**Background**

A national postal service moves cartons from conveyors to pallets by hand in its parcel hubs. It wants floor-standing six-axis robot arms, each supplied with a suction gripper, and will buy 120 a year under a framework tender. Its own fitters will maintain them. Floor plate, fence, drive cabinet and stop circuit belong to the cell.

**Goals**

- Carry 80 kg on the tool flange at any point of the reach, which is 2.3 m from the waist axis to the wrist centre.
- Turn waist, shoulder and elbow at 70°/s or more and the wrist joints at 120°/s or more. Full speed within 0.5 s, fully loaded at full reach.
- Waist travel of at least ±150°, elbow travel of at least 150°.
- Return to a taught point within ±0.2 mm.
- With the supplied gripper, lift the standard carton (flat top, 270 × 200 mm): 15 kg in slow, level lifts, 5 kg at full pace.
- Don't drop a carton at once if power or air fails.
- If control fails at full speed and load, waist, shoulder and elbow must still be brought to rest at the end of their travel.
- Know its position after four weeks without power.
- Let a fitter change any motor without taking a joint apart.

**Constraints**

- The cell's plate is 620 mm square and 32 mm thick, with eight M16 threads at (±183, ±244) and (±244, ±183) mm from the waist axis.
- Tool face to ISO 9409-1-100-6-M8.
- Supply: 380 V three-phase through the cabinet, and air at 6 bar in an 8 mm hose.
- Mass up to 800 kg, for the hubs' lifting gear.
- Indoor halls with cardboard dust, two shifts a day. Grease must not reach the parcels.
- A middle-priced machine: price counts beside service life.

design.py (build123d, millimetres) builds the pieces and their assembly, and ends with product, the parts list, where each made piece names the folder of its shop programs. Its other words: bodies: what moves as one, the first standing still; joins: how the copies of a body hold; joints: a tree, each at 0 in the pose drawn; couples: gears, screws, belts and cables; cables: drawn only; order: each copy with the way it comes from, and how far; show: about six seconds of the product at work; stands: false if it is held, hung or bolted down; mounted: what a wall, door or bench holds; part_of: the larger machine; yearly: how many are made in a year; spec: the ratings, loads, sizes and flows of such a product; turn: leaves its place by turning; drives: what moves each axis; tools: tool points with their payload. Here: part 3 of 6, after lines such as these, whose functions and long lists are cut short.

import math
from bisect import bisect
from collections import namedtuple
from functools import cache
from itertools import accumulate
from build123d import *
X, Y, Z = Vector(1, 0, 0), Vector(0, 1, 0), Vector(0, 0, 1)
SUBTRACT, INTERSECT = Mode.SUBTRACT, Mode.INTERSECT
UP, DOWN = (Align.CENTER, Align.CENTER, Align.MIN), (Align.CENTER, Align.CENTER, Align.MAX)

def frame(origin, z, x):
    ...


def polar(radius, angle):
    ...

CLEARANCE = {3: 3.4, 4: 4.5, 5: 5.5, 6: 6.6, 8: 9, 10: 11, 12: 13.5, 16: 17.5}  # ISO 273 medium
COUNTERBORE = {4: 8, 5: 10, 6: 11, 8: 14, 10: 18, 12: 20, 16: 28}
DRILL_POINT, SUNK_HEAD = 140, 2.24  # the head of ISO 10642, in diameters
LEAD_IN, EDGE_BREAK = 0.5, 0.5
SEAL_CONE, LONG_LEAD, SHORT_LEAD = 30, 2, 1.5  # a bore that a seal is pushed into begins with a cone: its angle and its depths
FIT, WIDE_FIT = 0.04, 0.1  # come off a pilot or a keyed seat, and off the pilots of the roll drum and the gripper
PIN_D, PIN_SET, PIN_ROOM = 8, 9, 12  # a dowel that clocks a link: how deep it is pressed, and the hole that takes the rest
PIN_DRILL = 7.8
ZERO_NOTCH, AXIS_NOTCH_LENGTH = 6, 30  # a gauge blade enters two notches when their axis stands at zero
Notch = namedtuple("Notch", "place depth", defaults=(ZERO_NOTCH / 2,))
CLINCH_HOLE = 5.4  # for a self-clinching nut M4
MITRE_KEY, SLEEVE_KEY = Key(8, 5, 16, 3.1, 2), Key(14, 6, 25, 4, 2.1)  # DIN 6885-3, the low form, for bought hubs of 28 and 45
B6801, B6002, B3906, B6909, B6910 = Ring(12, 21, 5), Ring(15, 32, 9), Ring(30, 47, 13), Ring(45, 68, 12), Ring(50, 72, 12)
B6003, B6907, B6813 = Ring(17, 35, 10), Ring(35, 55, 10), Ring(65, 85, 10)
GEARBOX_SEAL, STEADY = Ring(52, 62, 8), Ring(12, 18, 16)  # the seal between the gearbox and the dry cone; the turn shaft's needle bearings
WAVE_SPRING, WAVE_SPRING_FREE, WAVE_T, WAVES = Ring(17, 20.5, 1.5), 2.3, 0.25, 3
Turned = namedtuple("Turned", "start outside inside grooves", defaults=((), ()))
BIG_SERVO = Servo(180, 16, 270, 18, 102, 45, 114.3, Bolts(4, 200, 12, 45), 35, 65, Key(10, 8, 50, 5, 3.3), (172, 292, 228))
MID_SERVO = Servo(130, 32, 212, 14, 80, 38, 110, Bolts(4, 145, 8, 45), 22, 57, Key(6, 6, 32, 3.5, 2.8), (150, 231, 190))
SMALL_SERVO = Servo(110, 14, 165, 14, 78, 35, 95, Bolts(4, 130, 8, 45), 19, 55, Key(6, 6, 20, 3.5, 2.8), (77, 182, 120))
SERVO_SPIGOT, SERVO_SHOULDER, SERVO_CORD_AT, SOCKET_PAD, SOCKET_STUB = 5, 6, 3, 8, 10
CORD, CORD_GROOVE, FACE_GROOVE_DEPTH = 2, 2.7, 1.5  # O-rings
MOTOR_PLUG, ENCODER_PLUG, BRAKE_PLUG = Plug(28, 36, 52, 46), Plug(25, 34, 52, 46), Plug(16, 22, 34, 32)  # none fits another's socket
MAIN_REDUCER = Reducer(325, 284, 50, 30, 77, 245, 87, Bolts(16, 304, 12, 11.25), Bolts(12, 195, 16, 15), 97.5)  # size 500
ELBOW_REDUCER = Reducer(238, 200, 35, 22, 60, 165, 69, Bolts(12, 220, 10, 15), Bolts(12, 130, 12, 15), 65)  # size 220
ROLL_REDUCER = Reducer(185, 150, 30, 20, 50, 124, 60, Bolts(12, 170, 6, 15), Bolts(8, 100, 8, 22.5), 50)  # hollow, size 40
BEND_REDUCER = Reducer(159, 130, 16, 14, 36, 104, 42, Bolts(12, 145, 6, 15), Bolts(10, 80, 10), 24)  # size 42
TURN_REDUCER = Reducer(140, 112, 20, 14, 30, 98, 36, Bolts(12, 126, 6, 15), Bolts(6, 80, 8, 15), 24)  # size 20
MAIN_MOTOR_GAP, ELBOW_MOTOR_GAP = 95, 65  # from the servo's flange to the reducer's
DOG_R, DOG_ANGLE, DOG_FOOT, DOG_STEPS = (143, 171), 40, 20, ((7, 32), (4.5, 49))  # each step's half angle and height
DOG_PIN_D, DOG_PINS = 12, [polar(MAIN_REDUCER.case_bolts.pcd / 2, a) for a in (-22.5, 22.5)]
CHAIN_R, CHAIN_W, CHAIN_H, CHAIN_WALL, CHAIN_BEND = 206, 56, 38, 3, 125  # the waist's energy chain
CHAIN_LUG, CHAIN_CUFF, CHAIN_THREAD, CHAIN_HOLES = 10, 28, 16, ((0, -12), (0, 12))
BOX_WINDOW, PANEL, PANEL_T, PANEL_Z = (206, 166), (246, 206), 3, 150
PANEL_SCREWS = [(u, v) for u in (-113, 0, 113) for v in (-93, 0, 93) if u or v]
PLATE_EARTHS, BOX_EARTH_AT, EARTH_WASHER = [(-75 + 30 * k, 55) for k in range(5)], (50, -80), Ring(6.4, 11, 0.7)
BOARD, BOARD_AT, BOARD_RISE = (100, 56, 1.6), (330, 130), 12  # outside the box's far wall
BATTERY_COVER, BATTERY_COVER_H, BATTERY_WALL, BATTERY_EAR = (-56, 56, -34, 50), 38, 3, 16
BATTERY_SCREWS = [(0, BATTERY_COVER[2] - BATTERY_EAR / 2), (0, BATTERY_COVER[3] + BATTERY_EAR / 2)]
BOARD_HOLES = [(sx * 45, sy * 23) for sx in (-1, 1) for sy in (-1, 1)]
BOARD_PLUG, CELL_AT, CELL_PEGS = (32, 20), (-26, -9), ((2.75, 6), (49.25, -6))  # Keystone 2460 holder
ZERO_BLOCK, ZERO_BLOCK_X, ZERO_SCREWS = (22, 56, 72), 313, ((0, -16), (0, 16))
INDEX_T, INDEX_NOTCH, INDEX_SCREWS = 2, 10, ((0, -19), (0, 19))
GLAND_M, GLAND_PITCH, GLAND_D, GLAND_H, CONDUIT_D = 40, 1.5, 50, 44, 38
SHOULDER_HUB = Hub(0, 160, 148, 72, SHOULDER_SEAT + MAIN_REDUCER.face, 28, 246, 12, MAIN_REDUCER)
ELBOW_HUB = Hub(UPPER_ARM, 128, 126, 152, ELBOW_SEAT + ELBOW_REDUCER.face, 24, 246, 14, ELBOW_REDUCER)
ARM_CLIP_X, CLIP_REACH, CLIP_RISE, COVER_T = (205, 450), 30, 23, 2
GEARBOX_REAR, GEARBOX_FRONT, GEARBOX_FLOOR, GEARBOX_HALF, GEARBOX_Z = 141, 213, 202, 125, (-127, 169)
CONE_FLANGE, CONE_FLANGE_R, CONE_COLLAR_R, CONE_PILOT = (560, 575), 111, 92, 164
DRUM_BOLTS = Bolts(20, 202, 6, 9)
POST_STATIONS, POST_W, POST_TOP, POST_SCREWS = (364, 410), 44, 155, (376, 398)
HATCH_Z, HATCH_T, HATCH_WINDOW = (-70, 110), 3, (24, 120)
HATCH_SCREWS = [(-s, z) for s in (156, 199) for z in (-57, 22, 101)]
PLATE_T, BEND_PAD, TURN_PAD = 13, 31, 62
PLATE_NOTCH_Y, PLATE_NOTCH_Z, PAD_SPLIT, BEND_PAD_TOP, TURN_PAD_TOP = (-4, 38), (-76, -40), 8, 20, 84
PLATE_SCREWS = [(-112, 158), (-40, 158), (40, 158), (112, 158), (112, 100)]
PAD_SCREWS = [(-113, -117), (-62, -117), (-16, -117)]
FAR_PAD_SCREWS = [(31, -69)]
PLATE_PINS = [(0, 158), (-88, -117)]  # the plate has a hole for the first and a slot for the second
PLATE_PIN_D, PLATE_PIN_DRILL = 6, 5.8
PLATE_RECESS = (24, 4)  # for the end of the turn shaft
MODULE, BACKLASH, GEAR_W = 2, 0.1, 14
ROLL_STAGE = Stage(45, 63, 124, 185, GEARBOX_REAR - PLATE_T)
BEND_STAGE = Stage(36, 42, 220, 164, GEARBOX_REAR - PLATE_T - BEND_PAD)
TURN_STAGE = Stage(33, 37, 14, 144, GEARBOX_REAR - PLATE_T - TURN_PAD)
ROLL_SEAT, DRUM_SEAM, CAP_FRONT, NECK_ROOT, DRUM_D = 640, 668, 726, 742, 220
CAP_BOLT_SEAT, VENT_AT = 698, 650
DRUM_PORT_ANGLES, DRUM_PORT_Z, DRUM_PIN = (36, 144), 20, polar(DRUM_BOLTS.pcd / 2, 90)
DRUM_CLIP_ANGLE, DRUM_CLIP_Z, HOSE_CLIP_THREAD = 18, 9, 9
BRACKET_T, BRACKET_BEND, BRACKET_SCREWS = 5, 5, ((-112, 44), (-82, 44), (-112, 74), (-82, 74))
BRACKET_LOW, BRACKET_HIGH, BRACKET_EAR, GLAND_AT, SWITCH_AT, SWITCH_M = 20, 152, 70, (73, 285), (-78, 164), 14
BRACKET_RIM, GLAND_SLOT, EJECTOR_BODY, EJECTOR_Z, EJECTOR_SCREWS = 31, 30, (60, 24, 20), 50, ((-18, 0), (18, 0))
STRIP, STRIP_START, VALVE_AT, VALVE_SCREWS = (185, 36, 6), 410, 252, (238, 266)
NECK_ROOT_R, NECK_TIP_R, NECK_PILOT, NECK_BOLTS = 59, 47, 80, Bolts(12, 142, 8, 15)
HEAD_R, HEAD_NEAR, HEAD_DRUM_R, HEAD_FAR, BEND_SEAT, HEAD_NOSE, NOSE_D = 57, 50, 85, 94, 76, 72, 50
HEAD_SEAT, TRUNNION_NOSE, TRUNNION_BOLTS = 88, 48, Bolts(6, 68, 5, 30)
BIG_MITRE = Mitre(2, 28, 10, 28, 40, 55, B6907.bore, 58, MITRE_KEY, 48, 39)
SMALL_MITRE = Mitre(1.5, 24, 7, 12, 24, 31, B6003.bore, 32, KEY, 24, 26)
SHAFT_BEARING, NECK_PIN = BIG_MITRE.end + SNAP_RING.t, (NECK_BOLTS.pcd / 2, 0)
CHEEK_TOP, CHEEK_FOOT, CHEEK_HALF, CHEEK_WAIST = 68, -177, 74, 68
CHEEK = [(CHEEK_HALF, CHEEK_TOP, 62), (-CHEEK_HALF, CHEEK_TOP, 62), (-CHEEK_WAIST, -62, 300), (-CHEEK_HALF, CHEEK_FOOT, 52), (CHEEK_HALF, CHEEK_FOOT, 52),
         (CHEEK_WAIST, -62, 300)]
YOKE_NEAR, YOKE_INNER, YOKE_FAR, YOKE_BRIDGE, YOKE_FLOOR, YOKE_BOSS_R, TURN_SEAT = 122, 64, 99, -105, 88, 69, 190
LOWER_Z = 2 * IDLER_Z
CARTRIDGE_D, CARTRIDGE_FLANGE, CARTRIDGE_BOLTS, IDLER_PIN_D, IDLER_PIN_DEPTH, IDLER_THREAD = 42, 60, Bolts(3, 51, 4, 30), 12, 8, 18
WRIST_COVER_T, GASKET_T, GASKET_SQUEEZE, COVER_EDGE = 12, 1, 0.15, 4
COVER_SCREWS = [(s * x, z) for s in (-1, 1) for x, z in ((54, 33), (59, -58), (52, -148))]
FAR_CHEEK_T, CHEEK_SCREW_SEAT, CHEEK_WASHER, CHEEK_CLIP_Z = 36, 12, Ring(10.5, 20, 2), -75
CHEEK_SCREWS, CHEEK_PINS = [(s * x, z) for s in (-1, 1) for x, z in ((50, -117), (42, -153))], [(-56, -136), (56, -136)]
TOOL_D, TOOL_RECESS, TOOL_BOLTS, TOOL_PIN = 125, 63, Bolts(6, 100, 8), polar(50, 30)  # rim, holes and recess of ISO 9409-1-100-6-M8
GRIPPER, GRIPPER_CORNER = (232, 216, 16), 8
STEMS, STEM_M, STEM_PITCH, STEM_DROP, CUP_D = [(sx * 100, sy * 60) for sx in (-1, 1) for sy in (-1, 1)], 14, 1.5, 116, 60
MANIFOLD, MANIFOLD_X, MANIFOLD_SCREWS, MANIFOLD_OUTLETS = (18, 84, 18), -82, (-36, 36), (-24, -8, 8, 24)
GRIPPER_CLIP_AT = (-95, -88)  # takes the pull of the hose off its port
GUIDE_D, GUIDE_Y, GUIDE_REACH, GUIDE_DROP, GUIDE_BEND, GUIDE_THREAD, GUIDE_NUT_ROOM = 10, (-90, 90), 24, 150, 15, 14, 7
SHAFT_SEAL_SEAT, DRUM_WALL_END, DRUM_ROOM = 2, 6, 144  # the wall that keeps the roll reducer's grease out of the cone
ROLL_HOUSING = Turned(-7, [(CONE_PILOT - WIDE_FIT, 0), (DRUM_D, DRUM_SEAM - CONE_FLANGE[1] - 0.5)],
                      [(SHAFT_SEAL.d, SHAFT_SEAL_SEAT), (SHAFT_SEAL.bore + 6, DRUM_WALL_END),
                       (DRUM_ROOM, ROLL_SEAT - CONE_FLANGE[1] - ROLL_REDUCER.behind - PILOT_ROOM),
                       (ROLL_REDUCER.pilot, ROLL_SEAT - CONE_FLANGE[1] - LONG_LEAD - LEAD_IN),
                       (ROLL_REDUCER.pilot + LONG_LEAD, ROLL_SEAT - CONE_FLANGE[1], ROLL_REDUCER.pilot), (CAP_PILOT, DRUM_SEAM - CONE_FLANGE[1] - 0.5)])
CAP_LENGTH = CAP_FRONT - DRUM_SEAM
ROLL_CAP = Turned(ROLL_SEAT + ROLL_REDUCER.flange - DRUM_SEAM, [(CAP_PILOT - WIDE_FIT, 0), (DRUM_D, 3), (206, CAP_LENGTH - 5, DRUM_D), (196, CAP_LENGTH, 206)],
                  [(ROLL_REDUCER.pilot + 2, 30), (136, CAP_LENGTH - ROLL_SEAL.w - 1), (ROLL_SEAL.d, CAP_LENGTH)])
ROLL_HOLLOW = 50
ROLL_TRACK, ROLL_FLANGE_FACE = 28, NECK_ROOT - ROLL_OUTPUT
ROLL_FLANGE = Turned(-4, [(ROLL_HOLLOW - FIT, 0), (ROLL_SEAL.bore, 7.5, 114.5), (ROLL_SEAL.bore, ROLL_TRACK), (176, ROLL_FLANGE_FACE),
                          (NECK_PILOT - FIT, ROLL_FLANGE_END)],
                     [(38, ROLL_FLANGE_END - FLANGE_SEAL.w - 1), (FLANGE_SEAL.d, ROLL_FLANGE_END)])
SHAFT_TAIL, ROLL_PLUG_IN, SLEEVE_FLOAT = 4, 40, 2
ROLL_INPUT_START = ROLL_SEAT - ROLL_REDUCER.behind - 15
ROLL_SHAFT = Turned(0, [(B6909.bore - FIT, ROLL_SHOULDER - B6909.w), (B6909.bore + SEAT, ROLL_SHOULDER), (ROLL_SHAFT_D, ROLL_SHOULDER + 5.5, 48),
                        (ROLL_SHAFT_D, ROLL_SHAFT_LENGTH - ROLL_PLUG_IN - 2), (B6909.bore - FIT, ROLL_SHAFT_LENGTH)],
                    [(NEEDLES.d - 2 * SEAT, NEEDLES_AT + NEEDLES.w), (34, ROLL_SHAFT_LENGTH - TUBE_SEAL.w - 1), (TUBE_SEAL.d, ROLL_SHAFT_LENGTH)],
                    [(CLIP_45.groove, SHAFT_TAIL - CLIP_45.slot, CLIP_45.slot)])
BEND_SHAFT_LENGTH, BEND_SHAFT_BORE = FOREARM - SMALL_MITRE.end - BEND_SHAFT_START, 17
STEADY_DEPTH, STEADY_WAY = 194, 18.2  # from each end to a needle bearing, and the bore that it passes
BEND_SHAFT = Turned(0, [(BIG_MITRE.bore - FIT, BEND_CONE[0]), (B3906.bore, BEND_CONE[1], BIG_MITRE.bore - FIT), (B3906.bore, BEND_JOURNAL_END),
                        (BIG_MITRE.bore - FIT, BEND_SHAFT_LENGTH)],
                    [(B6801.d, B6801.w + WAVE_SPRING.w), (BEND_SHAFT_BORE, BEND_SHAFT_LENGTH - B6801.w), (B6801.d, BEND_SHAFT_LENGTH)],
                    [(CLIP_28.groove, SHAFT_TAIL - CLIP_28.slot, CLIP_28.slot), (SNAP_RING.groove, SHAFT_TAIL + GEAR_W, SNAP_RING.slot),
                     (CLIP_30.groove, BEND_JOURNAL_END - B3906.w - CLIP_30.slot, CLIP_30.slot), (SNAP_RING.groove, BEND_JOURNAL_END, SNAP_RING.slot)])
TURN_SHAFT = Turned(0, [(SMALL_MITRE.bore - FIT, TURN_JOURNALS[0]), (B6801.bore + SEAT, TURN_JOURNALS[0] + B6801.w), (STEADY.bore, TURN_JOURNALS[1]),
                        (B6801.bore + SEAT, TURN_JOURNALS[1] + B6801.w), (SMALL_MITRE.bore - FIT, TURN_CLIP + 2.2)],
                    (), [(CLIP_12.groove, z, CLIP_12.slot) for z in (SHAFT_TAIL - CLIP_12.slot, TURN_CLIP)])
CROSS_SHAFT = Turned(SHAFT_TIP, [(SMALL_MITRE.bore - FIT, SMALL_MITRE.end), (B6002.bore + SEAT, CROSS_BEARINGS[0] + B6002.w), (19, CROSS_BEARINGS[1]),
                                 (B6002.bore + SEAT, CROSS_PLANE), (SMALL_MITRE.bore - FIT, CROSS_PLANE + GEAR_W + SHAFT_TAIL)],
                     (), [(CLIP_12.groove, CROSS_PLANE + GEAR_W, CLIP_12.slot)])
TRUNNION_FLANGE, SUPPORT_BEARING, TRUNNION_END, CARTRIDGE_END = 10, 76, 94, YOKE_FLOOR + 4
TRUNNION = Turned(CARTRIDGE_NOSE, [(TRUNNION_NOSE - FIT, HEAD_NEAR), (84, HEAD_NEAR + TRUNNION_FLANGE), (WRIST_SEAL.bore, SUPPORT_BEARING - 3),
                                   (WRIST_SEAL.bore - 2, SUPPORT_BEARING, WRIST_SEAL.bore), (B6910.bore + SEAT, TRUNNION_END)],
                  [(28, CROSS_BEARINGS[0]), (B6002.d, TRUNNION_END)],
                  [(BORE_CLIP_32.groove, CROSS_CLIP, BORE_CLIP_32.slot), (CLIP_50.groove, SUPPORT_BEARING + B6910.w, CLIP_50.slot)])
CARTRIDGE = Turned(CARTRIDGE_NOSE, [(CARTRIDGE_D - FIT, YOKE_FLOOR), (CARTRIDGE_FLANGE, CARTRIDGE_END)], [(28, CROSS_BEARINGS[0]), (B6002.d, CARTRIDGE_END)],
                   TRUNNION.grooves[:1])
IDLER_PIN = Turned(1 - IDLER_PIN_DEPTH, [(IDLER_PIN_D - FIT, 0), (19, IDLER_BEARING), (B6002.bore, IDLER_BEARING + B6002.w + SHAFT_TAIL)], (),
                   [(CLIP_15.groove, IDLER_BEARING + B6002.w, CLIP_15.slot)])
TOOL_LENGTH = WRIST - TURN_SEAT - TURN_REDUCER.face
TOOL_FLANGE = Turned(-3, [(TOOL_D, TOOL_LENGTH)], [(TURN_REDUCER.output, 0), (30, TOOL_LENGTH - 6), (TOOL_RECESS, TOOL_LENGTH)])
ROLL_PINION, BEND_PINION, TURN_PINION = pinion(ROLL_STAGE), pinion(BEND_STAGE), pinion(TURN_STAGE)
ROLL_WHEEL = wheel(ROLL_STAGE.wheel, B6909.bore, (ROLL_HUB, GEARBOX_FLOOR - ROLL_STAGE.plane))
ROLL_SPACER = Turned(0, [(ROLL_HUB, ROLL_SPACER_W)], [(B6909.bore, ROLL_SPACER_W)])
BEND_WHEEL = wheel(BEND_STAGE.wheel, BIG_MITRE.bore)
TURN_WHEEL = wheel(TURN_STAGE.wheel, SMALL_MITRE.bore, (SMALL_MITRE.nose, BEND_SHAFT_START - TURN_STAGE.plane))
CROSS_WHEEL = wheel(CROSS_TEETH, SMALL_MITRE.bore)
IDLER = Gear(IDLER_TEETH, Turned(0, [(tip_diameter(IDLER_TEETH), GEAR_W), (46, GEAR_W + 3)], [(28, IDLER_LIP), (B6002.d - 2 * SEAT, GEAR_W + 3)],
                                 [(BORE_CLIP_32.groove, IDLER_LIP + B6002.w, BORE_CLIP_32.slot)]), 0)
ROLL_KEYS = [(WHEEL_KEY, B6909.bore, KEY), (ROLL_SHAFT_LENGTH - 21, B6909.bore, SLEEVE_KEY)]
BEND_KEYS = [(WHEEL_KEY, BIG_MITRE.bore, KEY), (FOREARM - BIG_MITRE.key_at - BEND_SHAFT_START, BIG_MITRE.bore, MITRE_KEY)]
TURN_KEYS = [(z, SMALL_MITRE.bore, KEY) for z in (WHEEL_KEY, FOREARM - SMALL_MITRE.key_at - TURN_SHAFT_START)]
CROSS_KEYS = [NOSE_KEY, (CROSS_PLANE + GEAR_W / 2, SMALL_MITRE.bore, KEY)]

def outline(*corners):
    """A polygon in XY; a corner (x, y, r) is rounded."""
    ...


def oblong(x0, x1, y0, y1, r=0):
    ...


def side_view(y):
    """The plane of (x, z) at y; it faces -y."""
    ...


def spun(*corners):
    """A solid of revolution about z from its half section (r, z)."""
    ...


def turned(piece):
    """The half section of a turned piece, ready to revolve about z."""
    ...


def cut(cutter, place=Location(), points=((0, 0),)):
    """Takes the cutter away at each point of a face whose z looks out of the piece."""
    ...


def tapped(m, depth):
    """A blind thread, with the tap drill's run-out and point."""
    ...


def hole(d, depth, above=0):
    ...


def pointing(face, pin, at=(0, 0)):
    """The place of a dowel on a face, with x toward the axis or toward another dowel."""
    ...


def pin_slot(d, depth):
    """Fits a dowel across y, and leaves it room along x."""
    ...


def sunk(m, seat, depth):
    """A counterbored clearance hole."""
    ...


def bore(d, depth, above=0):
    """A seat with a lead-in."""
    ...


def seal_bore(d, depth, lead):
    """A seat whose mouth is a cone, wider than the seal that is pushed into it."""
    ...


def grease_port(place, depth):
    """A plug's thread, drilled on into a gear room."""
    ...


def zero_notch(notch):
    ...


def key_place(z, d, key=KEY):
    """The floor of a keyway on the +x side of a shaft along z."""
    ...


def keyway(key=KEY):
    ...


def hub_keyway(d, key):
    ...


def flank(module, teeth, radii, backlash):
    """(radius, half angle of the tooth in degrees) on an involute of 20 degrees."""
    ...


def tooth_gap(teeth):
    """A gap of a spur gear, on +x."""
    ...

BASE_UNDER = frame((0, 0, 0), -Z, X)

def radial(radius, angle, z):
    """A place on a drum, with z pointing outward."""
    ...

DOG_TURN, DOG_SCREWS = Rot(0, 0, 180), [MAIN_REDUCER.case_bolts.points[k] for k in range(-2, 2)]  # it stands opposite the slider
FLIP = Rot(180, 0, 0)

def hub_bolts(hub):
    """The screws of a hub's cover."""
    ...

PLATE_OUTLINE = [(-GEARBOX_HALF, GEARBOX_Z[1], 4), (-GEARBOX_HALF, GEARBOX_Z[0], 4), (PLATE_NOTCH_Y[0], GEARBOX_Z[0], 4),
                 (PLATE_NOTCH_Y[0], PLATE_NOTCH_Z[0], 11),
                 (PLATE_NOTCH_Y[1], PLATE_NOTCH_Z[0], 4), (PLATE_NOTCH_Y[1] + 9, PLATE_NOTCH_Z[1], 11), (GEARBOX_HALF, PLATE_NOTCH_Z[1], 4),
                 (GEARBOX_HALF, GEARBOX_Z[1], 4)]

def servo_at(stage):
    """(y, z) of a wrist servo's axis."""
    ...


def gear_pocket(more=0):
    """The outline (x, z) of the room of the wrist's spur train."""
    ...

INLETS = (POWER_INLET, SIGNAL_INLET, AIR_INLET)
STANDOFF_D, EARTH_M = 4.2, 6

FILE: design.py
def make_battery_cover():
    """The cell is changed under this, with the box and its 380 V shut."""
    (x0, x1, y0, y1), wall, ear = BATTERY_COVER, BATTERY_WALL, BATTERY_EAR
    with BuildPart() as cover:
        extrude(oblong(x0, x1, y0, y1, 2 * wall), BATTERY_COVER_H)
        fillet(cover.edges().group_by(Axis.Z)[-1], wall)
        extrude(oblong(-ear, ear, y0 - ear, y1 + ear, 5), wall)
        extrude(oblong(x0 + wall, x1 - wall, y0 + wall, y1 - wall, wall), BATTERY_COVER_H - wall, mode=SUBTRACT)
        cut(hole(CLEARANCE[4], wall), Pos(0, 0, wall), BATTERY_SCREWS)
    return cover.part


def make_connector_plate():
    with BuildPart() as plate:
        with BuildSketch():
            RectangleRounded(*PANEL, 5)
            with Locations(*PANEL_SCREWS):
                Circle(CLEARANCE[4] / 2, mode=SUBTRACT)
            for inlet in INLETS:
                with Locations(inlet.at):
                    Circle(inlet.thread / 2 + 0.25, mode=SUBTRACT)
            with Locations(*PLATE_EARTHS):
                Circle(EARTH_M / 2, mode=SUBTRACT)
        extrude(amount=PANEL_T)
    return plate.part


def make_battery_board():
    """Keeps the six encoders' turn counts while the power is off."""
    with BuildPart() as board:
        with BuildSketch():
            RectangleRounded(*BOARD[:2], 3)
            with Locations(*BOARD_HOLES):
                Circle(1.6, mode=SUBTRACT)
            with Locations(*[Vector(CELL_AT) + Vector(peg) for peg in CELL_PEGS]):
                Circle(1.3, mode=SUBTRACT)
        extrude(amount=BOARD[2])
    return board.part


def make_zero_block():
    thick, wide, high = ZERO_BLOCK
    with BuildPart() as block:
        Box(thick, wide, high, align=UP)
        cut(tapped(4, 9), Pos(0, 0, high), INDEX_SCREWS)
        cut(tapped(6, 13), BASE_UNDER, ZERO_SCREWS)
    return block.part


def make_index_plate():
    """On the zero block. Its notch is for the eye; the gauge pin masters the waist."""
    thick, wide, _ = ZERO_BLOCK
    with BuildPart() as plate:
        with BuildSketch():
            RectangleRounded(thick, wide, 2)
            with Locations((-thick / 2, 0)):
                SlotOverall(2 * INDEX_NOTCH, ZERO_NOTCH, mode=SUBTRACT)
            with Locations(*INDEX_SCREWS):
                Circle(CLEARANCE[4] / 2, mode=SUBTRACT)
        extrude(amount=INDEX_T)
    return plate.part


# ================================================================ covers and brackets of the arm
def hub_cover(hub):
    """Closes the far side of an arm hub."""
    with BuildPart() as cover:
        with BuildSketch():
            Circle(hub.far_r - 3)
            with Locations(*hub_bolts(hub).points):
                Circle(CLEARANCE[5] / 2, mode=SUBTRACT)
        extrude(amount=COVER_T)
    return cover.part


def make_shoulder_cover():
    return hub_cover(SHOULDER_HUB)


def make_elbow_cover():
    return hub_cover(ELBOW_HUB)


def make_hatch_cover():
    head = SUNK_HEAD * 4 / 2
    countersunk = spun((0, 0), (head, 0), (CLEARANCE[4] / 2, CLEARANCE[4] / 2 - head), (CLEARANCE[4] / 2, -HATCH_T), (0, -HATCH_T))
    with BuildPart() as cover:
        extrude(oblong(-GEARBOX_FRONT, -GEARBOX_REAR, *HATCH_Z, 1), HATCH_T)
        cut(countersunk, Pos(0, 0, HATCH_T), HATCH_SCREWS)
    return cover.part


STAGES = (ROLL_STAGE, BEND_STAGE, TURN_STAGE)

BEND_PAD_OUTLINE = [(-GEARBOX_HALF, BEND_PAD_TOP), *PLATE_OUTLINE[1:7], (GEARBOX_HALF, TURN_PAD_TOP), (PAD_SPLIT, TURN_PAD_TOP, 8),
                    (PAD_SPLIT, BEND_PAD_TOP, 11)]
TURN_PAD_OUTLINE = [(PAD_SPLIT, TURN_PAD_TOP, 8), (PAD_SPLIT, PLATE_NOTCH_Z[1], 8), PLATE_OUTLINE[6], (GEARBOX_HALF, TURN_PAD_TOP)]
PLATE_SIDE = frame((GEARBOX_HALF, 0, GEARBOX_REAR), X, Z)
PLATE_SLOT = pointing(Location(), PLATE_PINS[1], PLATE_PINS[0]) * FLIP


def servo_seat(stage):
    return Pos(*servo_at(stage), GEARBOX_REAR - stage.servo)


def make_motor_plate():
    with BuildPart() as plate:
        extrude(outline(*PLATE_OUTLINE), PLATE_T)
        extrude(outline(*BEND_PAD_OUTLINE), PLATE_T + BEND_PAD)
        extrude(outline(*TURN_PAD_OUTLINE), PLATE_T + TURN_PAD)
        for stage in STAGES:
            cut(seal_bore(SMALL_SERVO.pilot, GEARBOX_REAR - stage.servo, SHORT_LEAD), servo_seat(stage))
            cut(hole(8, PLATE_T) if stage is ROLL_STAGE else tapped(8, 16), servo_seat(stage), SMALL_SERVO.bolts.points)
        cut(hole(CLEARANCE[6], PLATE_T + BEND_PAD), Pos(0, 0, PLATE_T + BEND_PAD), PLATE_SCREWS + PAD_SCREWS + FAR_PAD_SCREWS)
        for size, pin in zip((PLATE_PIN_D, PLATE_PIN_DRILL), PLATE_PINS):
            cut(hole(size, PLATE_T + BEND_PAD), Pos(*pin, PLATE_T + BEND_PAD))
        cut(pin_slot(PLATE_PIN_D, PIN_ROOM), PLATE_SLOT)
        cut(tapped(6, 10), PLATE_SIDE, [(x, -z) for x, z in BRACKET_SCREWS])
        cut(hole(*PLATE_RECESS), FLIP)
    return plate.part


BRACKET_BACK, BRACKET_TOP = -122, 84
BRACKET_EARS = ((*GLAND_AT, BRACKET_LOW, 1, GLAND_M), (*SWITCH_AT, BRACKET_HIGH, -1, SWITCH_M))
EJECTOR_SEAT = frame((0, GEARBOX_HALF + BRACKET_T, EJECTOR_Z), Y, X)


def bracket_web():
    bend, half = BRACKET_BEND + BRACKET_T, BRACKET_EAR / 2
    low, high = BRACKET_LOW + bend, BRACKET_HIGH - bend
    return outline((BRACKET_BACK, BRACKET_LOW, 4), (-50, BRACKET_LOW), (-30, low), (GLAND_AT[0] + half, low), (GLAND_AT[0] + half, 60, 8),
                   (SWITCH_AT[0] + half, BRACKET_TOP, 8),
                   (SWITCH_AT[0] + half, high), (SWITCH_AT[0] - half, high), (BRACKET_BACK, BRACKET_TOP))


def make_harness_bracket():
    """Carries the conduit's gland below and outboard of the upper arm, the pressure switch above and the ejector on its web."""
    bend, near, half = BRACKET_BEND + BRACKET_T, GEARBOX_HALF, BRACKET_EAR / 2
    with BuildPart() as bracket:
        extrude(side_view(near) * bracket_web(), -BRACKET_T)
        for x, y, z, way, m in BRACKET_EARS:
            far = y + BRACKET_RIM
            ear = outline((near, z + way * (bend + 1)), (near, z, bend), (far, z), (far, z + way * BRACKET_T),
                          (near + BRACKET_T, z + way * BRACKET_T, BRACKET_BEND), (near + BRACKET_T, z + way * (bend + 1)))
            extrude(Plane.YZ.offset(x) * ear, half, both=True)
            cut(hole(m + 0.5, 5, 5), Pos(x, y, z))
        extrude(Pos(*GLAND_AT, BRACKET_LOW) * oblong(-GLAND_SLOT / 2, GLAND_SLOT / 2, 0, BRACKET_RIM), BRACKET_T, mode=SUBTRACT)  # the harness is laid in here
        cut(hole(4, BRACKET_T), EJECTOR_SEAT, EJECTOR_SCREWS)
        cut(hole(CLEARANCE[6], BRACKET_T), frame((0, near + BRACKET_T, 0), Y, X), [(x, -z) for x, z in BRACKET_SCREWS])
    return bracket.part


def make_valve_strip():
    length, wide, thick = STRIP
    with BuildPart() as strip:
        extrude(oblong(-STRIP_START, length - STRIP_START, -wide / 2, wide / 2, 3), thick)
        cut(hole(CLEARANCE[5], thick), Pos(0, 0, thick), [(-s, 0) for s in POST_SCREWS])
        cut(hole(CLEARANCE[4], thick), Pos(0, 0, thick), [(-s, 0) for s in VALVE_SCREWS])
    return strip.part


# ================================================================ roll joint
DRUM_HOLE = frame((0, -DRUM_D / 2, VENT_AT - CONE_FLANGE[1]), -Y, Z)
DRUM_PORTS = [radial(DRUM_D / 2, angle, DRUM_PORT_Z) for angle in DRUM_PORT_ANGLES]
CAP_SEAT_DEPTH, FLANGE_SEAT_DEPTH = CAP_FRONT - CAP_BOLT_SEAT, 9
DRUM_CLIP = radial(DRUM_D / 2, DRUM_CLIP_ANGLE, DRUM_CLIP_Z)
ROLL_NOTCH_R = 98
CAP_NOTCH = Notch(frame((0, ROLL_NOTCH_R, CAP_LENGTH), Z, -Y))
FLANGE_SLOT = pointing(FLIP, (ROLL_REDUCER.pin, 0))
FLANGE_NOTCH = Notch(frame((0, ROLL_NOTCH_R, ROLL_FLANGE_FACE), Z, -Y), ROLL_FLANGE_FACE - ROLL_TRACK + 0.5)


def make_roll_housing():
    with BuildPart() as housing:
        revolve(turned(ROLL_HOUSING), Axis.Z)
        cut(tapped(DRUM_BOLTS.m, 18), FLIP, DRUM_BOLTS.points)
        cut(tapped(6, 15), Pos(0, 0, ROLL_SEAT - CONE_FLANGE[1]), ROLL_REDUCER.case_bolts.points)
        cut(tapped(5, 8), DRUM_HOLE)  # spare, for the user's leads
        cut(tapped(5, HOSE_CLIP_THREAD), DRUM_CLIP)
        cut(FLIP * hole(6, PIN_SET + 1), points=[DRUM_PIN])
        for place in DRUM_PORTS:  # to fill and to drain the grease
            grease_port(place, (DRUM_D - DRUM_ROOM) / 2 + 1)
    return housing.part


def make_roll_cap():
    with BuildPart() as cap:
        revolve(turned(ROLL_CAP), Axis.Z)
        cut(sunk(6, CAP_SEAT_DEPTH, CAP_LENGTH - ROLL_CAP.start), Pos(0, 0, CAP_LENGTH), ROLL_REDUCER.case_bolts.points)
        zero_notch(CAP_NOTCH)
    return cap.part


def make_roll_flange():
    face = ROLL_FLANGE_FACE
    with BuildPart() as flange:
        revolve(turned(ROLL_FLANGE), Axis.Z)
        cut(sunk(8, FLANGE_SEAT_DEPTH, face), Pos(0, 0, face), ROLL_REDUCER.output_bolts.points)
        cut(hole(NECK_BOLTS.m, face - ROLL_TRACK), Pos(0, 0, face), NECK_BOLTS.points)
        cut(hole(PIN_D, PIN_SET + 1), Pos(0, 0, face), [NECK_PIN])
        cut(pin_slot(PIN_D, PIN_ROOM), FLANGE_SLOT)
        zero_notch(FLANGE_NOTCH)
    return flange.part


# ================================================================ shafts and spur gears of the wrist
def shaft(piece, keys):
    with BuildPart() as keyed:
        revolve(turned(piece), Axis.Z)
        for z, d, size in keys:
            cut(keyway(size), key_place(z, d, size))
    return keyed.part


def set_screw_place(d, z):
    return frame((0, -d / 2, z), -Y, Z)


def spur(gear):
    with BuildPart() as gap:
        extrude(Plane.XY.offset(gear.face) * tooth_gap(gear.teeth), GEAR_W, dir=Z)
    with BuildPart() as part:
        revolve(turned(gear.blank), Axis.Z)
        with PolarLocations(0, gear.teeth, 180 / gear.teeth):
            add(gap.part, mode=SUBTRACT)
        if gear.key:
            extrude(hub_keyway(gear.blank.inside[0][0], gear.key), gear.blank.inside[0][1], mode=SUBTRACT)
    return part.part


def make_roll_shaft():
    return shaft(ROLL_SHAFT, ROLL_KEYS)


BEND_SHAFT_ENDS = [FLIP, Pos(0, 0, BEND_SHAFT_LENGTH)]


def make_bend_shaft():
    with BuildPart() as tube:
        add(shaft(BEND_SHAFT, BEND_KEYS))
        for end in BEND_SHAFT_ENDS:
            cut(hole(STEADY_WAY, STEADY_DEPTH), end)
            cut(hole(STEADY.d, STEADY_DEPTH + STEADY.w), end)
    return tube.part


def make_turn_shaft():
    return shaft(TURN_SHAFT, TURN_KEYS)


def make_cross_shaft():
    return shaft(CROSS_SHAFT, CROSS_KEYS)


IDLER_PIN_TOP = IDLER_PIN.outside[-1][1]


def make_idler_pin():
    with BuildPart() as pin:
        revolve(turned(IDLER_PIN), Axis.Z)
        cut(hole(CLEARANCE[5], IDLER_PIN_TOP - IDLER_PIN.start), Pos(0, 0, IDLER_PIN_TOP))
    return pin.part


def make_roll_pinion():
    return spur(ROLL_PINION)


def make_bend_pinion():
    return spur(BEND_PINION)


def make_turn_pinion():
    return spur(TURN_PINION)


def make_roll_wheel():
    return spur(ROLL_WHEEL)


def make_roll_spacer():
    """Between the roll wheel and the bearing, inside the bearing's circlip."""
    return shaft(ROLL_SPACER, [])


def make_bend_wheel():
    return spur(BEND_WHEEL)


def make_turn_wheel():
    return spur(TURN_WHEEL)


def make_cross_wheel():
    return spur(CROSS_WHEEL)


def make_idler():
    return spur(IDLER)


# ================================================================ wrist
TRUNNION_SEAT, CHEEK_SEAT, COVER_SEAT, TOOL_SEAT = 5.5, 5, 4.5, 9  # depths of counterbores
CHEEK_RECESS, CHEEK_PILOT = BEND_SEAT + BEND_REDUCER.body + 2 - YOKE_FAR, BEND_SEAT + BEND_REDUCER.face - YOKE_FAR
COVER_POCKET = 7
CHEEK_PIN, CHEEK_CLIP = Pos(-BEND_REDUCER.pin, 0, CHEEK_PILOT) * FLIP, frame((0, CHEEK_CLIP_Z, FAR_CHEEK_T), Z, -Y)
CHEEK_SLOT, TOOL_SLOT = pointing(Location(), CHEEK_PINS[1], CHEEK_PINS[0]) * FLIP, pointing(FLIP, (TURN_REDUCER.pin, 0))
CHEEK_NOTCH, TOOL_NOTCH = Notch(frame((-HEAD_DRUM_R, 0, 0), -Z, X)), Notch(frame((0, -TOOL_D / 2 - 11, TOOL_LENGTH), Z, Y), 12)


def make_trunnion():
    """Carries the yoke's support bearing and the upper cross shaft."""
    with BuildPart() as trunnion:
        revolve(turned(TRUNNION), Axis.Z)
        cut(sunk(TRUNNION_BOLTS.m, TRUNNION_SEAT, TRUNNION_FLANGE), Pos(0, 0, HEAD_NEAR + TRUNNION_FLANGE), TRUNNION_BOLTS.points)
    return trunnion.part


def make_cartridge():
    """Carries the lower cross shaft."""
    with BuildPart() as cartridge:
        revolve(turned(CARTRIDGE), Axis.Z)
        cut(hole(CLEARANCE[CARTRIDGE_BOLTS.m], CARTRIDGE_END - YOKE_FLOOR), Pos(0, 0, CARTRIDGE_END), CARTRIDGE_BOLTS.points)
    return cartridge.part


def far_cheek_outline():
    with BuildSketch() as sketch:
        add(outline((HEAD_DRUM_R, HEAD_DRUM_R + 1), (-HEAD_DRUM_R, HEAD_DRUM_R + 1), (-HEAD_DRUM_R, -14, 80), (-CHEEK_WAIST - 1, -92, 120), CHEEK[3], CHEEK[4],
                    (CHEEK_WAIST + 1, -92, 120), (HEAD_DRUM_R, -14, 80)))
        add(oblong(-100, 100, 0, 100), mode=SUBTRACT)
        Circle(HEAD_DRUM_R)
    return sketch.sketch


def make_far_cheek():
    """Ten M10 at 38 kN hold 2280 N m by friction, more than the reducer's emergency stop, and their washers press the seats with 175 MPa."""
    top = Pos(0, 0, FAR_CHEEK_T)
    with BuildPart() as cheek:
        extrude(far_cheek_outline(), FAR_CHEEK_T, dir=Z)
        fillet(cheek.edges().group_by(Axis.Z)[-1], COVER_EDGE)
        cut(hole(BEND_REDUCER.pilot + 4, CHEEK_RECESS), FLIP)
        cut(bore(BEND_REDUCER.output, CHEEK_PILOT - CHEEK_RECESS), Pos(0, 0, CHEEK_RECESS) * FLIP)
        cut(hole(CLEARANCE[BEND_REDUCER.output_bolts.m], FAR_CHEEK_T), top, BEND_REDUCER.output_bolts.points)
        cut(hole(CHEEK_WASHER.d + 1, CHEEK_SEAT), top, BEND_REDUCER.output_bolts.points)
        cut(pin_slot(PIN_D, PIN_ROOM), CHEEK_PIN)
        cut(tapped(5, HOSE_CLIP_THREAD), CHEEK_CLIP)
        zero_notch(CHEEK_NOTCH)
        cut(sunk(10, CHEEK_SCREW_SEAT, FAR_CHEEK_T), top, CHEEK_SCREWS)
        for size, pin in zip((PIN_D, PIN_DRILL), CHEEK_PINS):
            cut(hole(size, FAR_CHEEK_T), top, [pin])
        cut(pin_slot(PIN_D, PIN_ROOM), CHEEK_SLOT)
    return cheek.part


def make_wrist_cover():
    with BuildPart() as cover:
        extrude(outline(*CHEEK), WRIST_COVER_T)
        fillet(cover.edges().group_by(Axis.Z)[-1], COVER_EDGE)
        extrude(gear_pocket(), COVER_POCKET, dir=Z, mode=SUBTRACT)  # room for grease
        cut(sunk(4, COVER_SEAT, WRIST_COVER_T), Pos(0, 0, WRIST_COVER_T), COVER_SCREWS)
    return cover.part


def gasket_outline():
    with BuildSketch() as sketch:
        add(outline(*CHEEK))
        add(gear_pocket(1), mode=SUBTRACT)
        with Locations(*COVER_SCREWS):
            Circle(2.5, mode=SUBTRACT)
    return sketch.sketch


def make_wrist_gasket():
    with BuildPart() as gasket:
        extrude(gasket_outline(), GASKET_T, dir=Z)
    return gasket.part


def make_tool_flange():
    top = Pos(0, 0, TOOL_LENGTH)
    with BuildPart() as flange:
        revolve(turned(TOOL_FLANGE), Axis.Z)
        cut(sunk(8, TOOL_SEAT, TOOL_LENGTH), top, TURN_REDUCER.output_bolts.points)
        cut(tapped(TOOL_BOLTS.m, 15), top, TOOL_BOLTS.points)
        cut(hole(8, 10), top, [TOOL_PIN])
        cut(pin_slot(PIN_D, PIN_ROOM), TOOL_SLOT)
        zero_notch(TOOL_NOTCH)
    return flange.part


# ================================================================ gripper, with z toward the cups
GRIPPER_SPIGOT, GRIPPER_SLOT = 4, pointing(Pos(0, 0, GRIPPER[2]), TOOL_PIN)
GUIDE_PLACES = [frame((GRIPPER[0] / 2, y, GRIPPER[2] / 2), X, Z) for y in GUIDE_Y]


def make_gripper_plate():
    length, wide, thick = GRIPPER
    with BuildPart() as plate:
        extrude(oblong(-length / 2, length / 2, -wide / 2, wide / 2, GRIPPER_CORNER), thick)
        chamfer(plate.edges().filter_by(Plane.XY), EDGE_BREAK)
        revolve(turned(Turned(-GRIPPER_SPIGOT, [(TOOL_RECESS - WIDE_FIT, 1)])), Axis.Z)  # centres in the ISO 9409-1 recess
        cut(hole(CLEARANCE[TOOL_BOLTS.m], thick), Pos(0, 0, thick), TOOL_BOLTS.points)
        cut(pin_slot(PIN_D, thick), GRIPPER_SLOT)
        cut(hole(STEM_M, thick), Pos(0, 0, thick), STEMS)
        cut(hole(4, thick), Pos(MANIFOLD_X, 0, thick), [(0, y) for y in MANIFOLD_SCREWS])
        cut(hole(5, thick), Pos(*GRIPPER_CLIP_AT, thick))
        for place in GUIDE_PLACES:
            cut(tapped(GUIDE_D, GUIDE_THREAD + 2), place)
    return plate.part


def make_guide_rod():
    """Squares a carton against the gripper's edge."""
    with BuildPart() as rod:
        with BuildLine() as path:
            FilletPolyline((0, 0, -GUIDE_THREAD), (0, 0, GUIDE_REACH), (GUIDE_DROP, 0, GUIDE_REACH), radius=GUIDE_BEND)
        with BuildSketch(Plane.XY.offset(-GUIDE_THREAD)):
            Circle(GUIDE_D / 2)
        sweep(path=path.line)
    return rod.part


# ================================================================ bought: servos
def centre_screw(servo):
    return 8 if servo is BIG_SERVO else 6


def cord_bore(pilot):
    return round(pilot - 1.6 * CORD)


def face_cord_bore(reducer):
    """The O-ring on a reducer's output face lies inside the screws, so that no grease gets to their holes."""
    return reducer.output_bolts.pcd - reducer.output_bolts.m - 11


def cord_groove(pilot, z):
    revolve(Plane.XZ * oblong(cord_bore(pilot) / 2, pilot / 2 + 1, z - CORD_GROOVE / 2, z + CORD_GROOVE / 2), Axis.Z, mode=SUBTRACT)


def servo_key_place(servo):
    return key_place(servo.shaft_length - 3 - servo.key.length / 2, servo.shaft, servo.key)


def servo_sockets(servo):
    """Power, encoder and brake: each socket's plug and place."""
    sockets = zip((MOTOR_PLUG, ENCODER_PLUG, BRAKE_PLUG), servo.sockets)
    return [(plug, frame((servo.side / 2 + SOCKET_PAD, 0, -z), X, Y)) for plug, z in sockets]


def servo_inside(servo):
    """Radii of the stator's seat, the magnets and the journals, and the stations of stator and brake."""
    return servo.side / 2 - 7, round(0.28 * servo.side), servo.shaft / 2 + 3, (-servo.flange - 12, -round(0.6 * servo.body)), (-round(0.7 * servo.body),
        14 - servo.body)


def make_servo_frame(servo):
    half, c, end = servo.side / 2, servo.corner, -servo.body - servo.cap
    room, _, journal, _, _ = servo_inside(servo)

    def square(corner):
        return outline(*[p for sx, sy in ((1, 1), (-1, 1), (-1, -1), (1, -1))
                         for p in [(sx * half, sy * (half - corner)), (sx * (half - corner), sy * half)][::sx * sy]])

    with BuildSketch() as shield:
        add(square(c))
        with PolarLocations(servo.bolts.pcd / 2 + 20, 4, 45):  # ways to the flange screws
            SlotCenterToCenter(40, COUNTERBORE[servo.bolts.m] + 2, mode=SUBTRACT)
    with BuildSketch() as ribbed:
        add(shield.sketch)
        with PolarLocations(half, 4), GridLocations(0, round(0.14 * servo.side), 1, 4):
            Rectangle(4, 4, mode=SUBTRACT)
    with BuildSketch() as fluted:
        Circle(servo.cap_d / 2)
        with PolarLocations(servo.cap_d / 2, 19, 45, 270, endpoint=True):
            Rectangle(4, 4, mode=SUBTRACT)
    with BuildPart() as case:
        extrude(square(8), -servo.flange)
        extrude(ribbed.sketch, -servo.body)
        extrude(Plane.XY.offset(-servo.body) * shield.sketch, 20, dir=Z)
        extrude(Plane.XY.offset(-servo.body) * fluted.sketch, 6 - servo.cap)
        add(spun((0, end), (servo.cap_d / 2 - 2, end, 3), (servo.cap_d / 2 - 2, -servo.body), (0, -servo.body)))
        extrude(Plane.XY.offset(-servo.body) * oblong(0, half + SOCKET_PAD, -19, 19), 1 - servo.cap)  # the encoder's spur
        add(spun((0, 0), (servo.pilot / 2 - FIT / 2, 0), (servo.pilot / 2 - FIT / 2, SERVO_SPIGOT), (0, SERVO_SPIGOT)))
        cord_groove(servo.pilot, SERVO_CORD_AT)
        for plug, place in servo_sockets(servo):
            extrude(place * oblong(-plug.nut / 2, plug.nut / 2, 2 - plug.nut / 2, plug.nut / 2 - 2, 3), -SOCKET_PAD - 3)
            with Locations(place):
                Cylinder(plug.thread / 2, SOCKET_STUB, align=UP)
        cut(hole(CLEARANCE[servo.bolts.m], servo.flange), points=servo.bolts.points)
        add(spun((0, SERVO_SPIGOT), (journal, SERVO_SPIGOT), (journal, -servo.flange), (room, -servo.flange), (room, 14 - servo.body),
                 (journal, 14 - servo.body), (journal, -servo.body),
                 (servo.cap_d / 2 - 6, -servo.body), (servo.cap_d / 2 - 6, end + 4), (0, end + 4)), mode=SUBTRACT)
    return case.part


def make_servo_stator(servo):
    room, magnets, _, (front, back), _ = servo_inside(servo)
    return spun((magnets + 1, front), (magnets + 4, front), (magnets + 4, front + 10, 4), (room - 4, front + 10, 4), (room - 4, front), (room, front),
                (room, back), (room - 4, back), (room - 4, back - 10, 4), (magnets + 4, back - 10, 4), (magnets + 4, back), (magnets + 1, back))


def make_servo_brake(servo):
    room, _, journal, _, (front, back) = servo_inside(servo)
    return spun((journal + 5, front), (room - 6, front), (room - 6, back), (journal + 5, back))


def make_servo_encoder(servo):
    r, top = servo.cap_d / 2 - 12, -servo.body
    return spun((r, top), (r, top - 22), (0, top - 22), (0, top - 14), (r - 4, top - 14), (r - 4, top))


def make_servo_rotor(servo):
    _, magnets, journal, (front, back), (brake, shield) = servo_inside(servo)
    r, run = (servo.shaft - FIT) / 2, journal - 0.03
    with BuildPart() as rotor:
        add(spun((0, servo.shaft_length), (r - 1, servo.shaft_length), (r, servo.shaft_length - 1), (r, SERVO_SHOULDER), (run, SERVO_SHOULDER),
                 (run, -servo.flange - 0.1), (journal + 4, -servo.flange - 0.1),
                 (journal + 4, front), (magnets, front), (magnets, back), (journal + 4, back), (journal + 4, brake + 4), (magnets, brake + 4),
                 (magnets, brake + 0.3), (journal + 4, brake + 0.3),
                 (journal + 4, shield + 0.1), (run, shield + 0.1), (run, -servo.body - 10), (0, -servo.body - 10)))
        cut(keyway(servo.key), servo_key_place(servo))
        cut(tapped(centre_screw(servo), 21), Pos(0, 0, servo.shaft_length))
    return rotor.part


def plug_outlet(plug):
    return frame((plug.reach, 0, plug.bend), X, Z)


def make_plug(plug):
    """An angled plug with a coupling nut and a cable clamp; its outlet looks along +x."""
    r = plug.thread / 2 - 1
    with BuildPart() as body:
        with BuildSketch(Plane.XY.offset(1)):
            Circle(plug.nut / 2)
            with PolarLocations(plug.nut / 2, 10):
                Rectangle(2, 3, mode=SUBTRACT)
        extrude(amount=SOCKET_STUB + 4)
        with BuildLine() as path:
            FilletPolyline((0, 0, 2), (0, 0, plug.bend), (plug.reach, 0, plug.bend), radius=r + 1)
        with BuildSketch(Plane.XY.offset(2)):
            Circle(r)
        sweep(path=path.line)
        with Locations(plug_outlet(plug)):
            Cylinder(r + 2, plug.reach / 3, align=DOWN)
        cut(hole(plug.thread / 2, 8), plug_outlet(plug))
        cut(hole(plug.thread, SOCKET_STUB), Pos(0, 0, SOCKET_STUB))
    return body.part


def make_socket_cap():
    """Closes a wrist servo's brake socket; that brake is fed through the power plug."""
    with BuildPart() as cap:
        add(spun((0, 1), (BRAKE_PLUG.nut / 2, 1), (BRAKE_PLUG.nut / 2, SOCKET_STUB + 3, 2), (0, SOCKET_STUB + 3)))
        cut(hole(BRAKE_PLUG.thread, SOCKET_STUB), Pos(0, 0, SOCKET_STUB))
    return cap.part


# ================================================================ bought: reducers
def races(reducer):
    """The stations of the two main bearings."""
    return 3 - reducer.behind, reducer.body - 11


def make_reducer_case(reducer):
    pilot, inner = (reducer.pilot - FIT) / 2, reducer.output / 2 + 0.3
    with BuildPart() as case:
        add(spun((inner, -reducer.behind), (pilot - 1, -reducer.behind), (pilot, 1 - reducer.behind), (pilot, 0), (reducer.d / 2, 0),
                 (reducer.d / 2, reducer.flange),
                 (pilot, reducer.flange), (pilot, reducer.body), (inner, reducer.body)))
        for z in races(reducer):
            revolve(Plane.XZ * oblong(inner - 1, inner + 2.73, z - 0.03, z + 8.03), Axis.Z, mode=SUBTRACT)
        cord_groove(reducer.pilot, -CORD * 2)
        cut(hole(CLEARANCE[reducer.case_bolts.m], reducer.flange), Pos(0, 0, reducer.flange), reducer.case_bolts.points)
        if reducer is MAIN_REDUCER:
            cut(hole(DOG_PIN_D, DOG_FOOT), DOG_TURN * Pos(0, 0, reducer.flange), DOG_PINS)
    return case.part


def input_gear(servo, reducer, gap):
    """The reducer's sleeve gear on the servo's shaft, from the servo's flange."""
    m, end = centre_screw(servo), gap + reducer.body - 10
    return Turned(10, [(servo.shaft + 20, servo.shaft_length + 2), (servo.shaft + 9, end)],
                  [(servo.shaft, servo.shaft_length), (CLEARANCE[m], servo.shaft_length + INPUT_WEB), (COUNTERBORE[m], end)])


INPUT_WEB, ROLL_INPUT_D = 12, B6813.bore
MAIN_INPUT, ELBOW_INPUT = input_gear(BIG_SERVO, MAIN_REDUCER, MAIN_MOTOR_GAP), input_gear(MID_SERVO, ELBOW_REDUCER, ELBOW_MOTOR_GAP)
ROLL_INPUT = Turned(ROLL_INPUT_START - ROLL_SEAT, [(ROLL_INPUT_D, ROLL_REDUCER.body)],
                    [(B6909.bore, ROLL_INPUT_START + ROLL_PLUG_IN + SLEEVE_FLOAT - ROLL_SEAT), (38, ROLL_REDUCER.body)])


def stub_input(mitre, reducer, apex):
    """A reducer's input shaft, with its bearings' shoulder and the seat of a mitre gear whose apex lies so far behind the flange."""
    return Turned(mitre.end - mitre.bore + (2 if mitre is BIG_MITRE else -4) - apex,
                  [(mitre.bore - FIT, mitre.end - apex), (mitre.nose, reducer.body - 16), (mitre.nose + 8, reducer.body - 8)])


BEND_APEX, TURN_APEX = BEND_SEAT, TURN_SEAT + LOWER_Z
BEND_INPUT, TURN_INPUT = stub_input(BIG_MITRE, BEND_REDUCER, BEND_APEX), stub_input(SMALL_MITRE, TURN_REDUCER, TURN_APEX)

# The room of each input in its reducer's output, as (diameter, end).
INPUT_ROOMS = {MAIN_REDUCER: [(58, -26), (46, MAIN_REDUCER.face)], ELBOW_REDUCER: [(45, -4), (33, ELBOW_REDUCER.face)],
               ROLL_REDUCER: [(ROLL_INPUT_D + 12, ROLL_REDUCER.body + 1), (ROLL_HOLLOW, ROLL_REDUCER.face)],
               BEND_REDUCER: [(BIG_MITRE.nose + 11, BEND_REDUCER.body - 7)], TURN_REDUCER: [(SMALL_MITRE.nose + 11, TURN_REDUCER.body - 7)]}
# The wrist's reducers are of the kind whose input runs in its own two ball bearings: their size and stations
INPUT_BEARINGS = {ROLL_REDUCER: (B6813, (-28, 38)), BEND_REDUCER: (B6907, (-14, 10)), TURN_REDUCER: (B6003, (-18, 4))}


def make_reducer_output(reducer):
    r, bolts = (reducer.output - FIT) / 2, reducer.output_bolts
    with BuildPart() as output:
        add(spun((0, -reducer.behind), (r, -reducer.behind), (r, reducer.face - LEAD_IN), (r - LEAD_IN, reducer.face), (0, reducer.face)))
        for z in races(reducer):
            revolve(Plane.XZ * oblong(r - 1, reducer.output / 2 + 3, z, z + 8), Axis.Z)
        for d, end in INPUT_ROOMS[reducer]:
            cut(hole(d, end + reducer.behind), Pos(0, 0, end))
        if reducer in INPUT_BEARINGS:
            size, stations = INPUT_BEARINGS[reducer]
            cut(hole(size.d, 0, size.w), points=[(0, 0, z) for z in stations])
        cut(hole(PIN_D, PIN_SET), Pos(reducer.pin, 0, reducer.face))
        if reducer in (MAIN_REDUCER, ELBOW_REDUCER):
            inner = (face_cord_bore(reducer) + CORD - CORD_GROOVE) / 2
            revolve(Plane.XZ * oblong(inner, inner + CORD_GROOVE, reducer.face - FACE_GROOVE_DEPTH, reducer.face), Axis.Z, mode=SUBTRACT)
        cut(tapped(bolts.m, 2 * bolts.m + 2), Pos(0, 0, reducer.face), bolts.points)
    return output.part


def make_input_gear(blank, servo):
    with BuildPart() as gear:
        revolve(turned(blank), Axis.Z)
        extrude(hub_keyway(servo.shaft, servo.key), servo.shaft_length, mode=SUBTRACT)
    return gear.part


def make_roll_input():
    with BuildPart() as sleeve:
        revolve(turned(ROLL_INPUT), Axis.Z)
        extrude(Plane.XY.offset(ROLL_INPUT.start) * hub_keyway(B6909.bore, SLEEVE_KEY), ROLL_PLUG_IN, mode=SUBTRACT)
    return sleeve.part


def make_stub_input(blank, mitre, apex):
    return shaft(blank, [(mitre.key_at - apex, mitre.bore, mitre.key)])


# ================================================================ bought: mitre gears, bearings and seals
def make_mitre(mitre):
    """A straight mitre gear with its apex at the origin, its hub toward +z and a tooth on +x."""
    m, root2 = mitre.module, math.sqrt(2)
    cone = m * mitre.teeth / root2
    toe = 1 - mitre.face / cone

    def on_back_cone(height, size=1):
        return size * (cone + height) / root2, size * (cone - height) / root2

    heights = [-1.25 * m, -0.5 * m, 0.3 * m, 1.15 * m]
    side = [(h, 180 / mitre.teeth - a * root2) for h, (_, a) in zip(heights, flank(m, mitre.teeth * root2, [cone + h for h in heights], 2 * BACKLASH))]
    gap = [(h, sense * a) for sense in (1, -1) for h, a in side[::sense]]
    rays = [Vector(*polar(on_back_cone(h)[0], a), on_back_cone(h)[1]) for h, a in gap]
    cutter = Solid.make_loft([Wire.make_polygon([ray * (z / ray.Z) for ray in rays]) for z in (0.5 * cone / root2, 1.2 * cone / root2)], ruled=True)
    heel, front = on_back_cone(-2.2 * m), on_back_cone(-1.6 * m, toe)
    with BuildPart() as gear:
        add(spun((mitre.bore / 2, front[1]), front, on_back_cone(m, toe), on_back_cone(m), heel, (mitre.hub / 2, heel[1]), (mitre.hub / 2, mitre.hub_end),
                 (mitre.nose / 2, mitre.hub_end),
                 (mitre.nose / 2, mitre.end), (mitre.bore / 2, mitre.end)))
        with PolarLocations(0, mitre.teeth, 180 / mitre.teeth):
            add(cutter, mode=SUBTRACT)
        extrude(hub_keyway(mitre.bore, mitre.key), mitre.end, mode=SUBTRACT)
        cut(hole(4, mitre.hub / 2), set_screw_place(mitre.hub, mitre.screw_at))
    return gear.part


def ring(bore_d, d, width):
    return spun((bore_d / 2, 0), (d / 2, 0), (d / 2, width), (bore_d / 2, width))


def race_diameter(bearing):
    return round(bearing.bore + 0.32 * (bearing.d - bearing.bore), 1)


def make_inner_ring(bearing):
    """With the balls' track as a rib."""
    r, w = race_diameter(bearing) / 2, bearing.w
    return spun((bearing.bore / 2, 0), (r, 0), (r, 0.3 * w), (r + 0.8, 0.3 * w), (r + 0.8, 0.7 * w), (r, 0.7 * w), (r, w), (bearing.bore / 2, w))


def make_outer_ring(bearing):
    r, w, shield = race_diameter(bearing) / 2 + 0.03, bearing.w, bearing.d / 2 - 0.16 * (bearing.d - bearing.bore)
    return spun((shield, 0), (bearing.d / 2 - 0.3, 0), (bearing.d / 2, 0.3), (bearing.d / 2, w - 0.3), (bearing.d / 2 - 0.3, w), (shield, w), (shield, w - 0.3),
                (r, w - 0.3),
                (r, 0.7 * w + 0.03), (r + 0.8, 0.7 * w + 0.03), (r + 0.8, 0.3 * w - 0.03), (r, 0.3 * w - 0.03), (r, 0.3), (shield, 0.3))


def make_needle_cup(bearing):
    r, w, lip = bearing.d / 2, bearing.w, bearing.bore / 2 + 0.5
    return spun((lip, 0), (r, 0, 0.8), (r, w, 0.8), (lip, w), (lip, w - 1), (r - 1, w - 1), (r - 1, 1), (lip, 1))


def make_needles(bearing):
    inner, outer = (bearing.bore + FIT) / 2, bearing.d / 2 - 1
    return spun((inner, 1), (outer, 1), (outer, bearing.w - 1), (inner, bearing.w - 1))


def make_lip_seal(seal):
    """Open toward -z."""
    r, out, w = seal.bore / 2, seal.d / 2, seal.w
    t = min(2, w / 4)
    return spun((out, 0), (out, w), (r + t / 2, w), (r + t / 2, w / 2), (r - 0.2, t), (r + t / 2, t / 2), (r + 1.5 * t, t / 2), (r + 1.5 * t, w - t),
                (out - t, w - t), (out - t, 0))


def make_o_ring(bore_d):
    with BuildPart() as o_ring:
        Torus((bore_d + CORD) / 2, CORD / 2)
    return o_ring.part


def make_circlip(clip):
    outward = 1 if clip.groove < clip.d else -1
    with BuildPart() as circlip:
        add(ring(*sorted((clip.groove, clip.groove + 2 * outward * clip.width)), clip.t))
        extrude(oblong(-clip.d, 0, -1, 1), clip.t, mode=SUBTRACT)
    return circlip.part


def make_wave_spring():
    """A split wave washer, drawn 0.2 into its seat."""
    rise = WAVE_SPRING.w + 0.2 - WAVE_T
    strip = oblong(WAVE_SPRING.bore / 2, WAVE_SPRING.d / 2, 0, WAVE_T)
    with BuildPart() as spring:
        loft([Pos(0, 0, rise * (1 + polar(1, WAVES * angle)[1]) / 2) * Rot(0, 0, angle) * (Plane.XZ * strip) for angle in range(10, 360, 10)])
    return spring.part


def make_nose_cap():
    """A rubber-covered end cap, pressed in."""
    r = NOSE_D / 2
    return spun((0, 0), (r, 0, 0.8), (r, -7), (r - 2, -7), (r - 2, -2), (0, -2))


# ================================================================ bought: fasteners
HEADS = {3: (5.5, 2.5), 4: (7, 3), 5: (8.5, 4), 6: (10, 5), 8: (13, 6), 10: (16, 8), 12: (18, 10), 16: (24, 14)}  # ISO 4762: head and key
NUTS = {6: (10, 5.2), 10: (16, 5)}  # ISO 4032 M6 and ISO 4035 M10: across flats and height


def hexagon(flats):
    with BuildSketch() as sketch:
        RegularPolygon(flats / 2, 6, major_radius=False)
    return sketch.sketch


def screw(m, length, head, top, key):
    tip = min(0.6, 0.12 * m)
    with BuildPart() as body:
        add(spun((0, -length), (m / 2 - tip, -length), (m / 2, tip - length), *head, (0, top)))
        extrude(Plane.XY.offset(top) * hexagon(key), -0.55 * m if top > 0.6 * m else -0.35 * m, mode=SUBTRACT)
    return body.part


@cache
def make_cap_screw(m, length):
    d, key = HEADS[m]
    return screw(m, length, [(m / 2, 0), (d / 2, 0), (d / 2, 0.9 * m), (0.44 * d, m)], m, key)


@cache
def make_button_screw(m, length):
    return screw(m, length, [(m / 2, 0), (0.95 * m, 0), (0.95 * m, 0.08 * m), (0.86 * m, 0.22 * m), (0.38 * m, 0.55 * m)], 0.55 * m, 0.6 * m)


@cache
def make_sunk_screw(m, length):
    return screw(m, length, [(m / 2, -0.62 * m), (1.12 * m, 0)], 0, 0.6 * m)


@cache
def make_set_screw(m, length):
    return screw(m, length, [(m / 2, 0)], 0, m / 2)


@cache
def make_dowel(d, length):
    return spun((0, 0), (0.4 * d, 0), (d / 2, 0.1 * d), (d / 2, length - 0.1 * d), (0.4 * d, length), (0, length))


def make_nut(m, flats, height):
    with BuildPart() as nut:
        extrude(hexagon(flats), height)
        add(spun((m / 2, 0), (flats / 2, 0), (0.6 * flats, 0.06 * flats), (0.6 * flats, height - 0.06 * flats), (flats / 2, height), (m / 2, height)),
            mode=INTERSECT)
    return nut.part


def make_clinch_nut():
    """M4, with the sheet's face on z = 0."""
    return spun((2, -0.9), (CLINCH_HOLE / 2, -0.9), (CLINCH_HOLE / 2, 0), (3.95, 0), (3.95, 2), (2, 2))


def make_eye_bolt():
    """DIN 580 M10: it lifts the turntable with the waist reducer, 190 kg; the whole robot is slung by its foot."""
    with BuildPart() as bolt:
        add(spun((0, -17), (4.4, -17), (5, -16.4), (5, 0), (12.5, 0), (12.5, 4), (8, 8), (0, 8)))
        with Locations((0, 0, 23)):
            Torus(17.5, 5, rotation=(90, 0, 0))
    return bolt.part


CLIP_SPAN = 21.5  # from a P-clip's screw to its bundle


def make_p_clip():
    """Its screw at the origin, its bundle along x."""
    with BuildPart() as clip:
        with BuildSketch(Plane.YZ):
            with Locations((-CLIP_SPAN, CLIP_RISE)):
                Circle(CLIP_RISE - 0.2)
            add(oblong(-CLIP_SPAN, 8, 0, 2))
            with Locations((-CLIP_SPAN, CLIP_RISE)):
                Circle(20, mode=SUBTRACT)
        extrude(amount=7.5, both=True)
        cut(hole(CLEARANCE[6], 2), Pos(0, 0, 2))
        cut(hole(11, 0, 50), Pos(0, 0, 2))
    return clip.part


HOSE_CLIP_EYE, HOSE_CLIP_T = (-11, 5.2), 1


def make_hose_clip():
    """Its screw at the origin, its hose along x."""
    with BuildPart() as clip:
        with BuildSketch(Plane.YZ):
            add(oblong(HOSE_CLIP_EYE[0], 6, 0, HOSE_CLIP_T))
            with Locations(HOSE_CLIP_EYE):
                Circle(HOSE_D / 2 + HOSE_CLIP_T)
                Circle(HOSE_D / 2, mode=SUBTRACT)
        extrude(amount=6, both=True)
        cut(hole(CLEARANCE[5], HOSE_CLIP_T), Pos(0, 0, HOSE_CLIP_T))
    return clip.part


def make_chain_bracket():
    """An end of the energy chain, which leaves along +x; its cuff grips the leads."""
    half, wall = CHAIN_W / 2, CHAIN_WALL
    with BuildPart() as bracket:
        with BuildSketch(Plane.YZ.offset(CHAIN_LUG)):
            add(oblong(-half, half, 0, CHAIN_H))
            add(oblong(wall - half, half - wall, wall, CHAIN_H - wall), mode=SUBTRACT)
        extrude(amount=CHAIN_CUFF - CHAIN_LUG)
        extrude(oblong(-CHAIN_LUG, CHAIN_LUG, -half, half), wall)
        cut(hole(CLEARANCE[6], wall), Pos(0, 0, wall), CHAIN_HOLES)
    return bracket.part
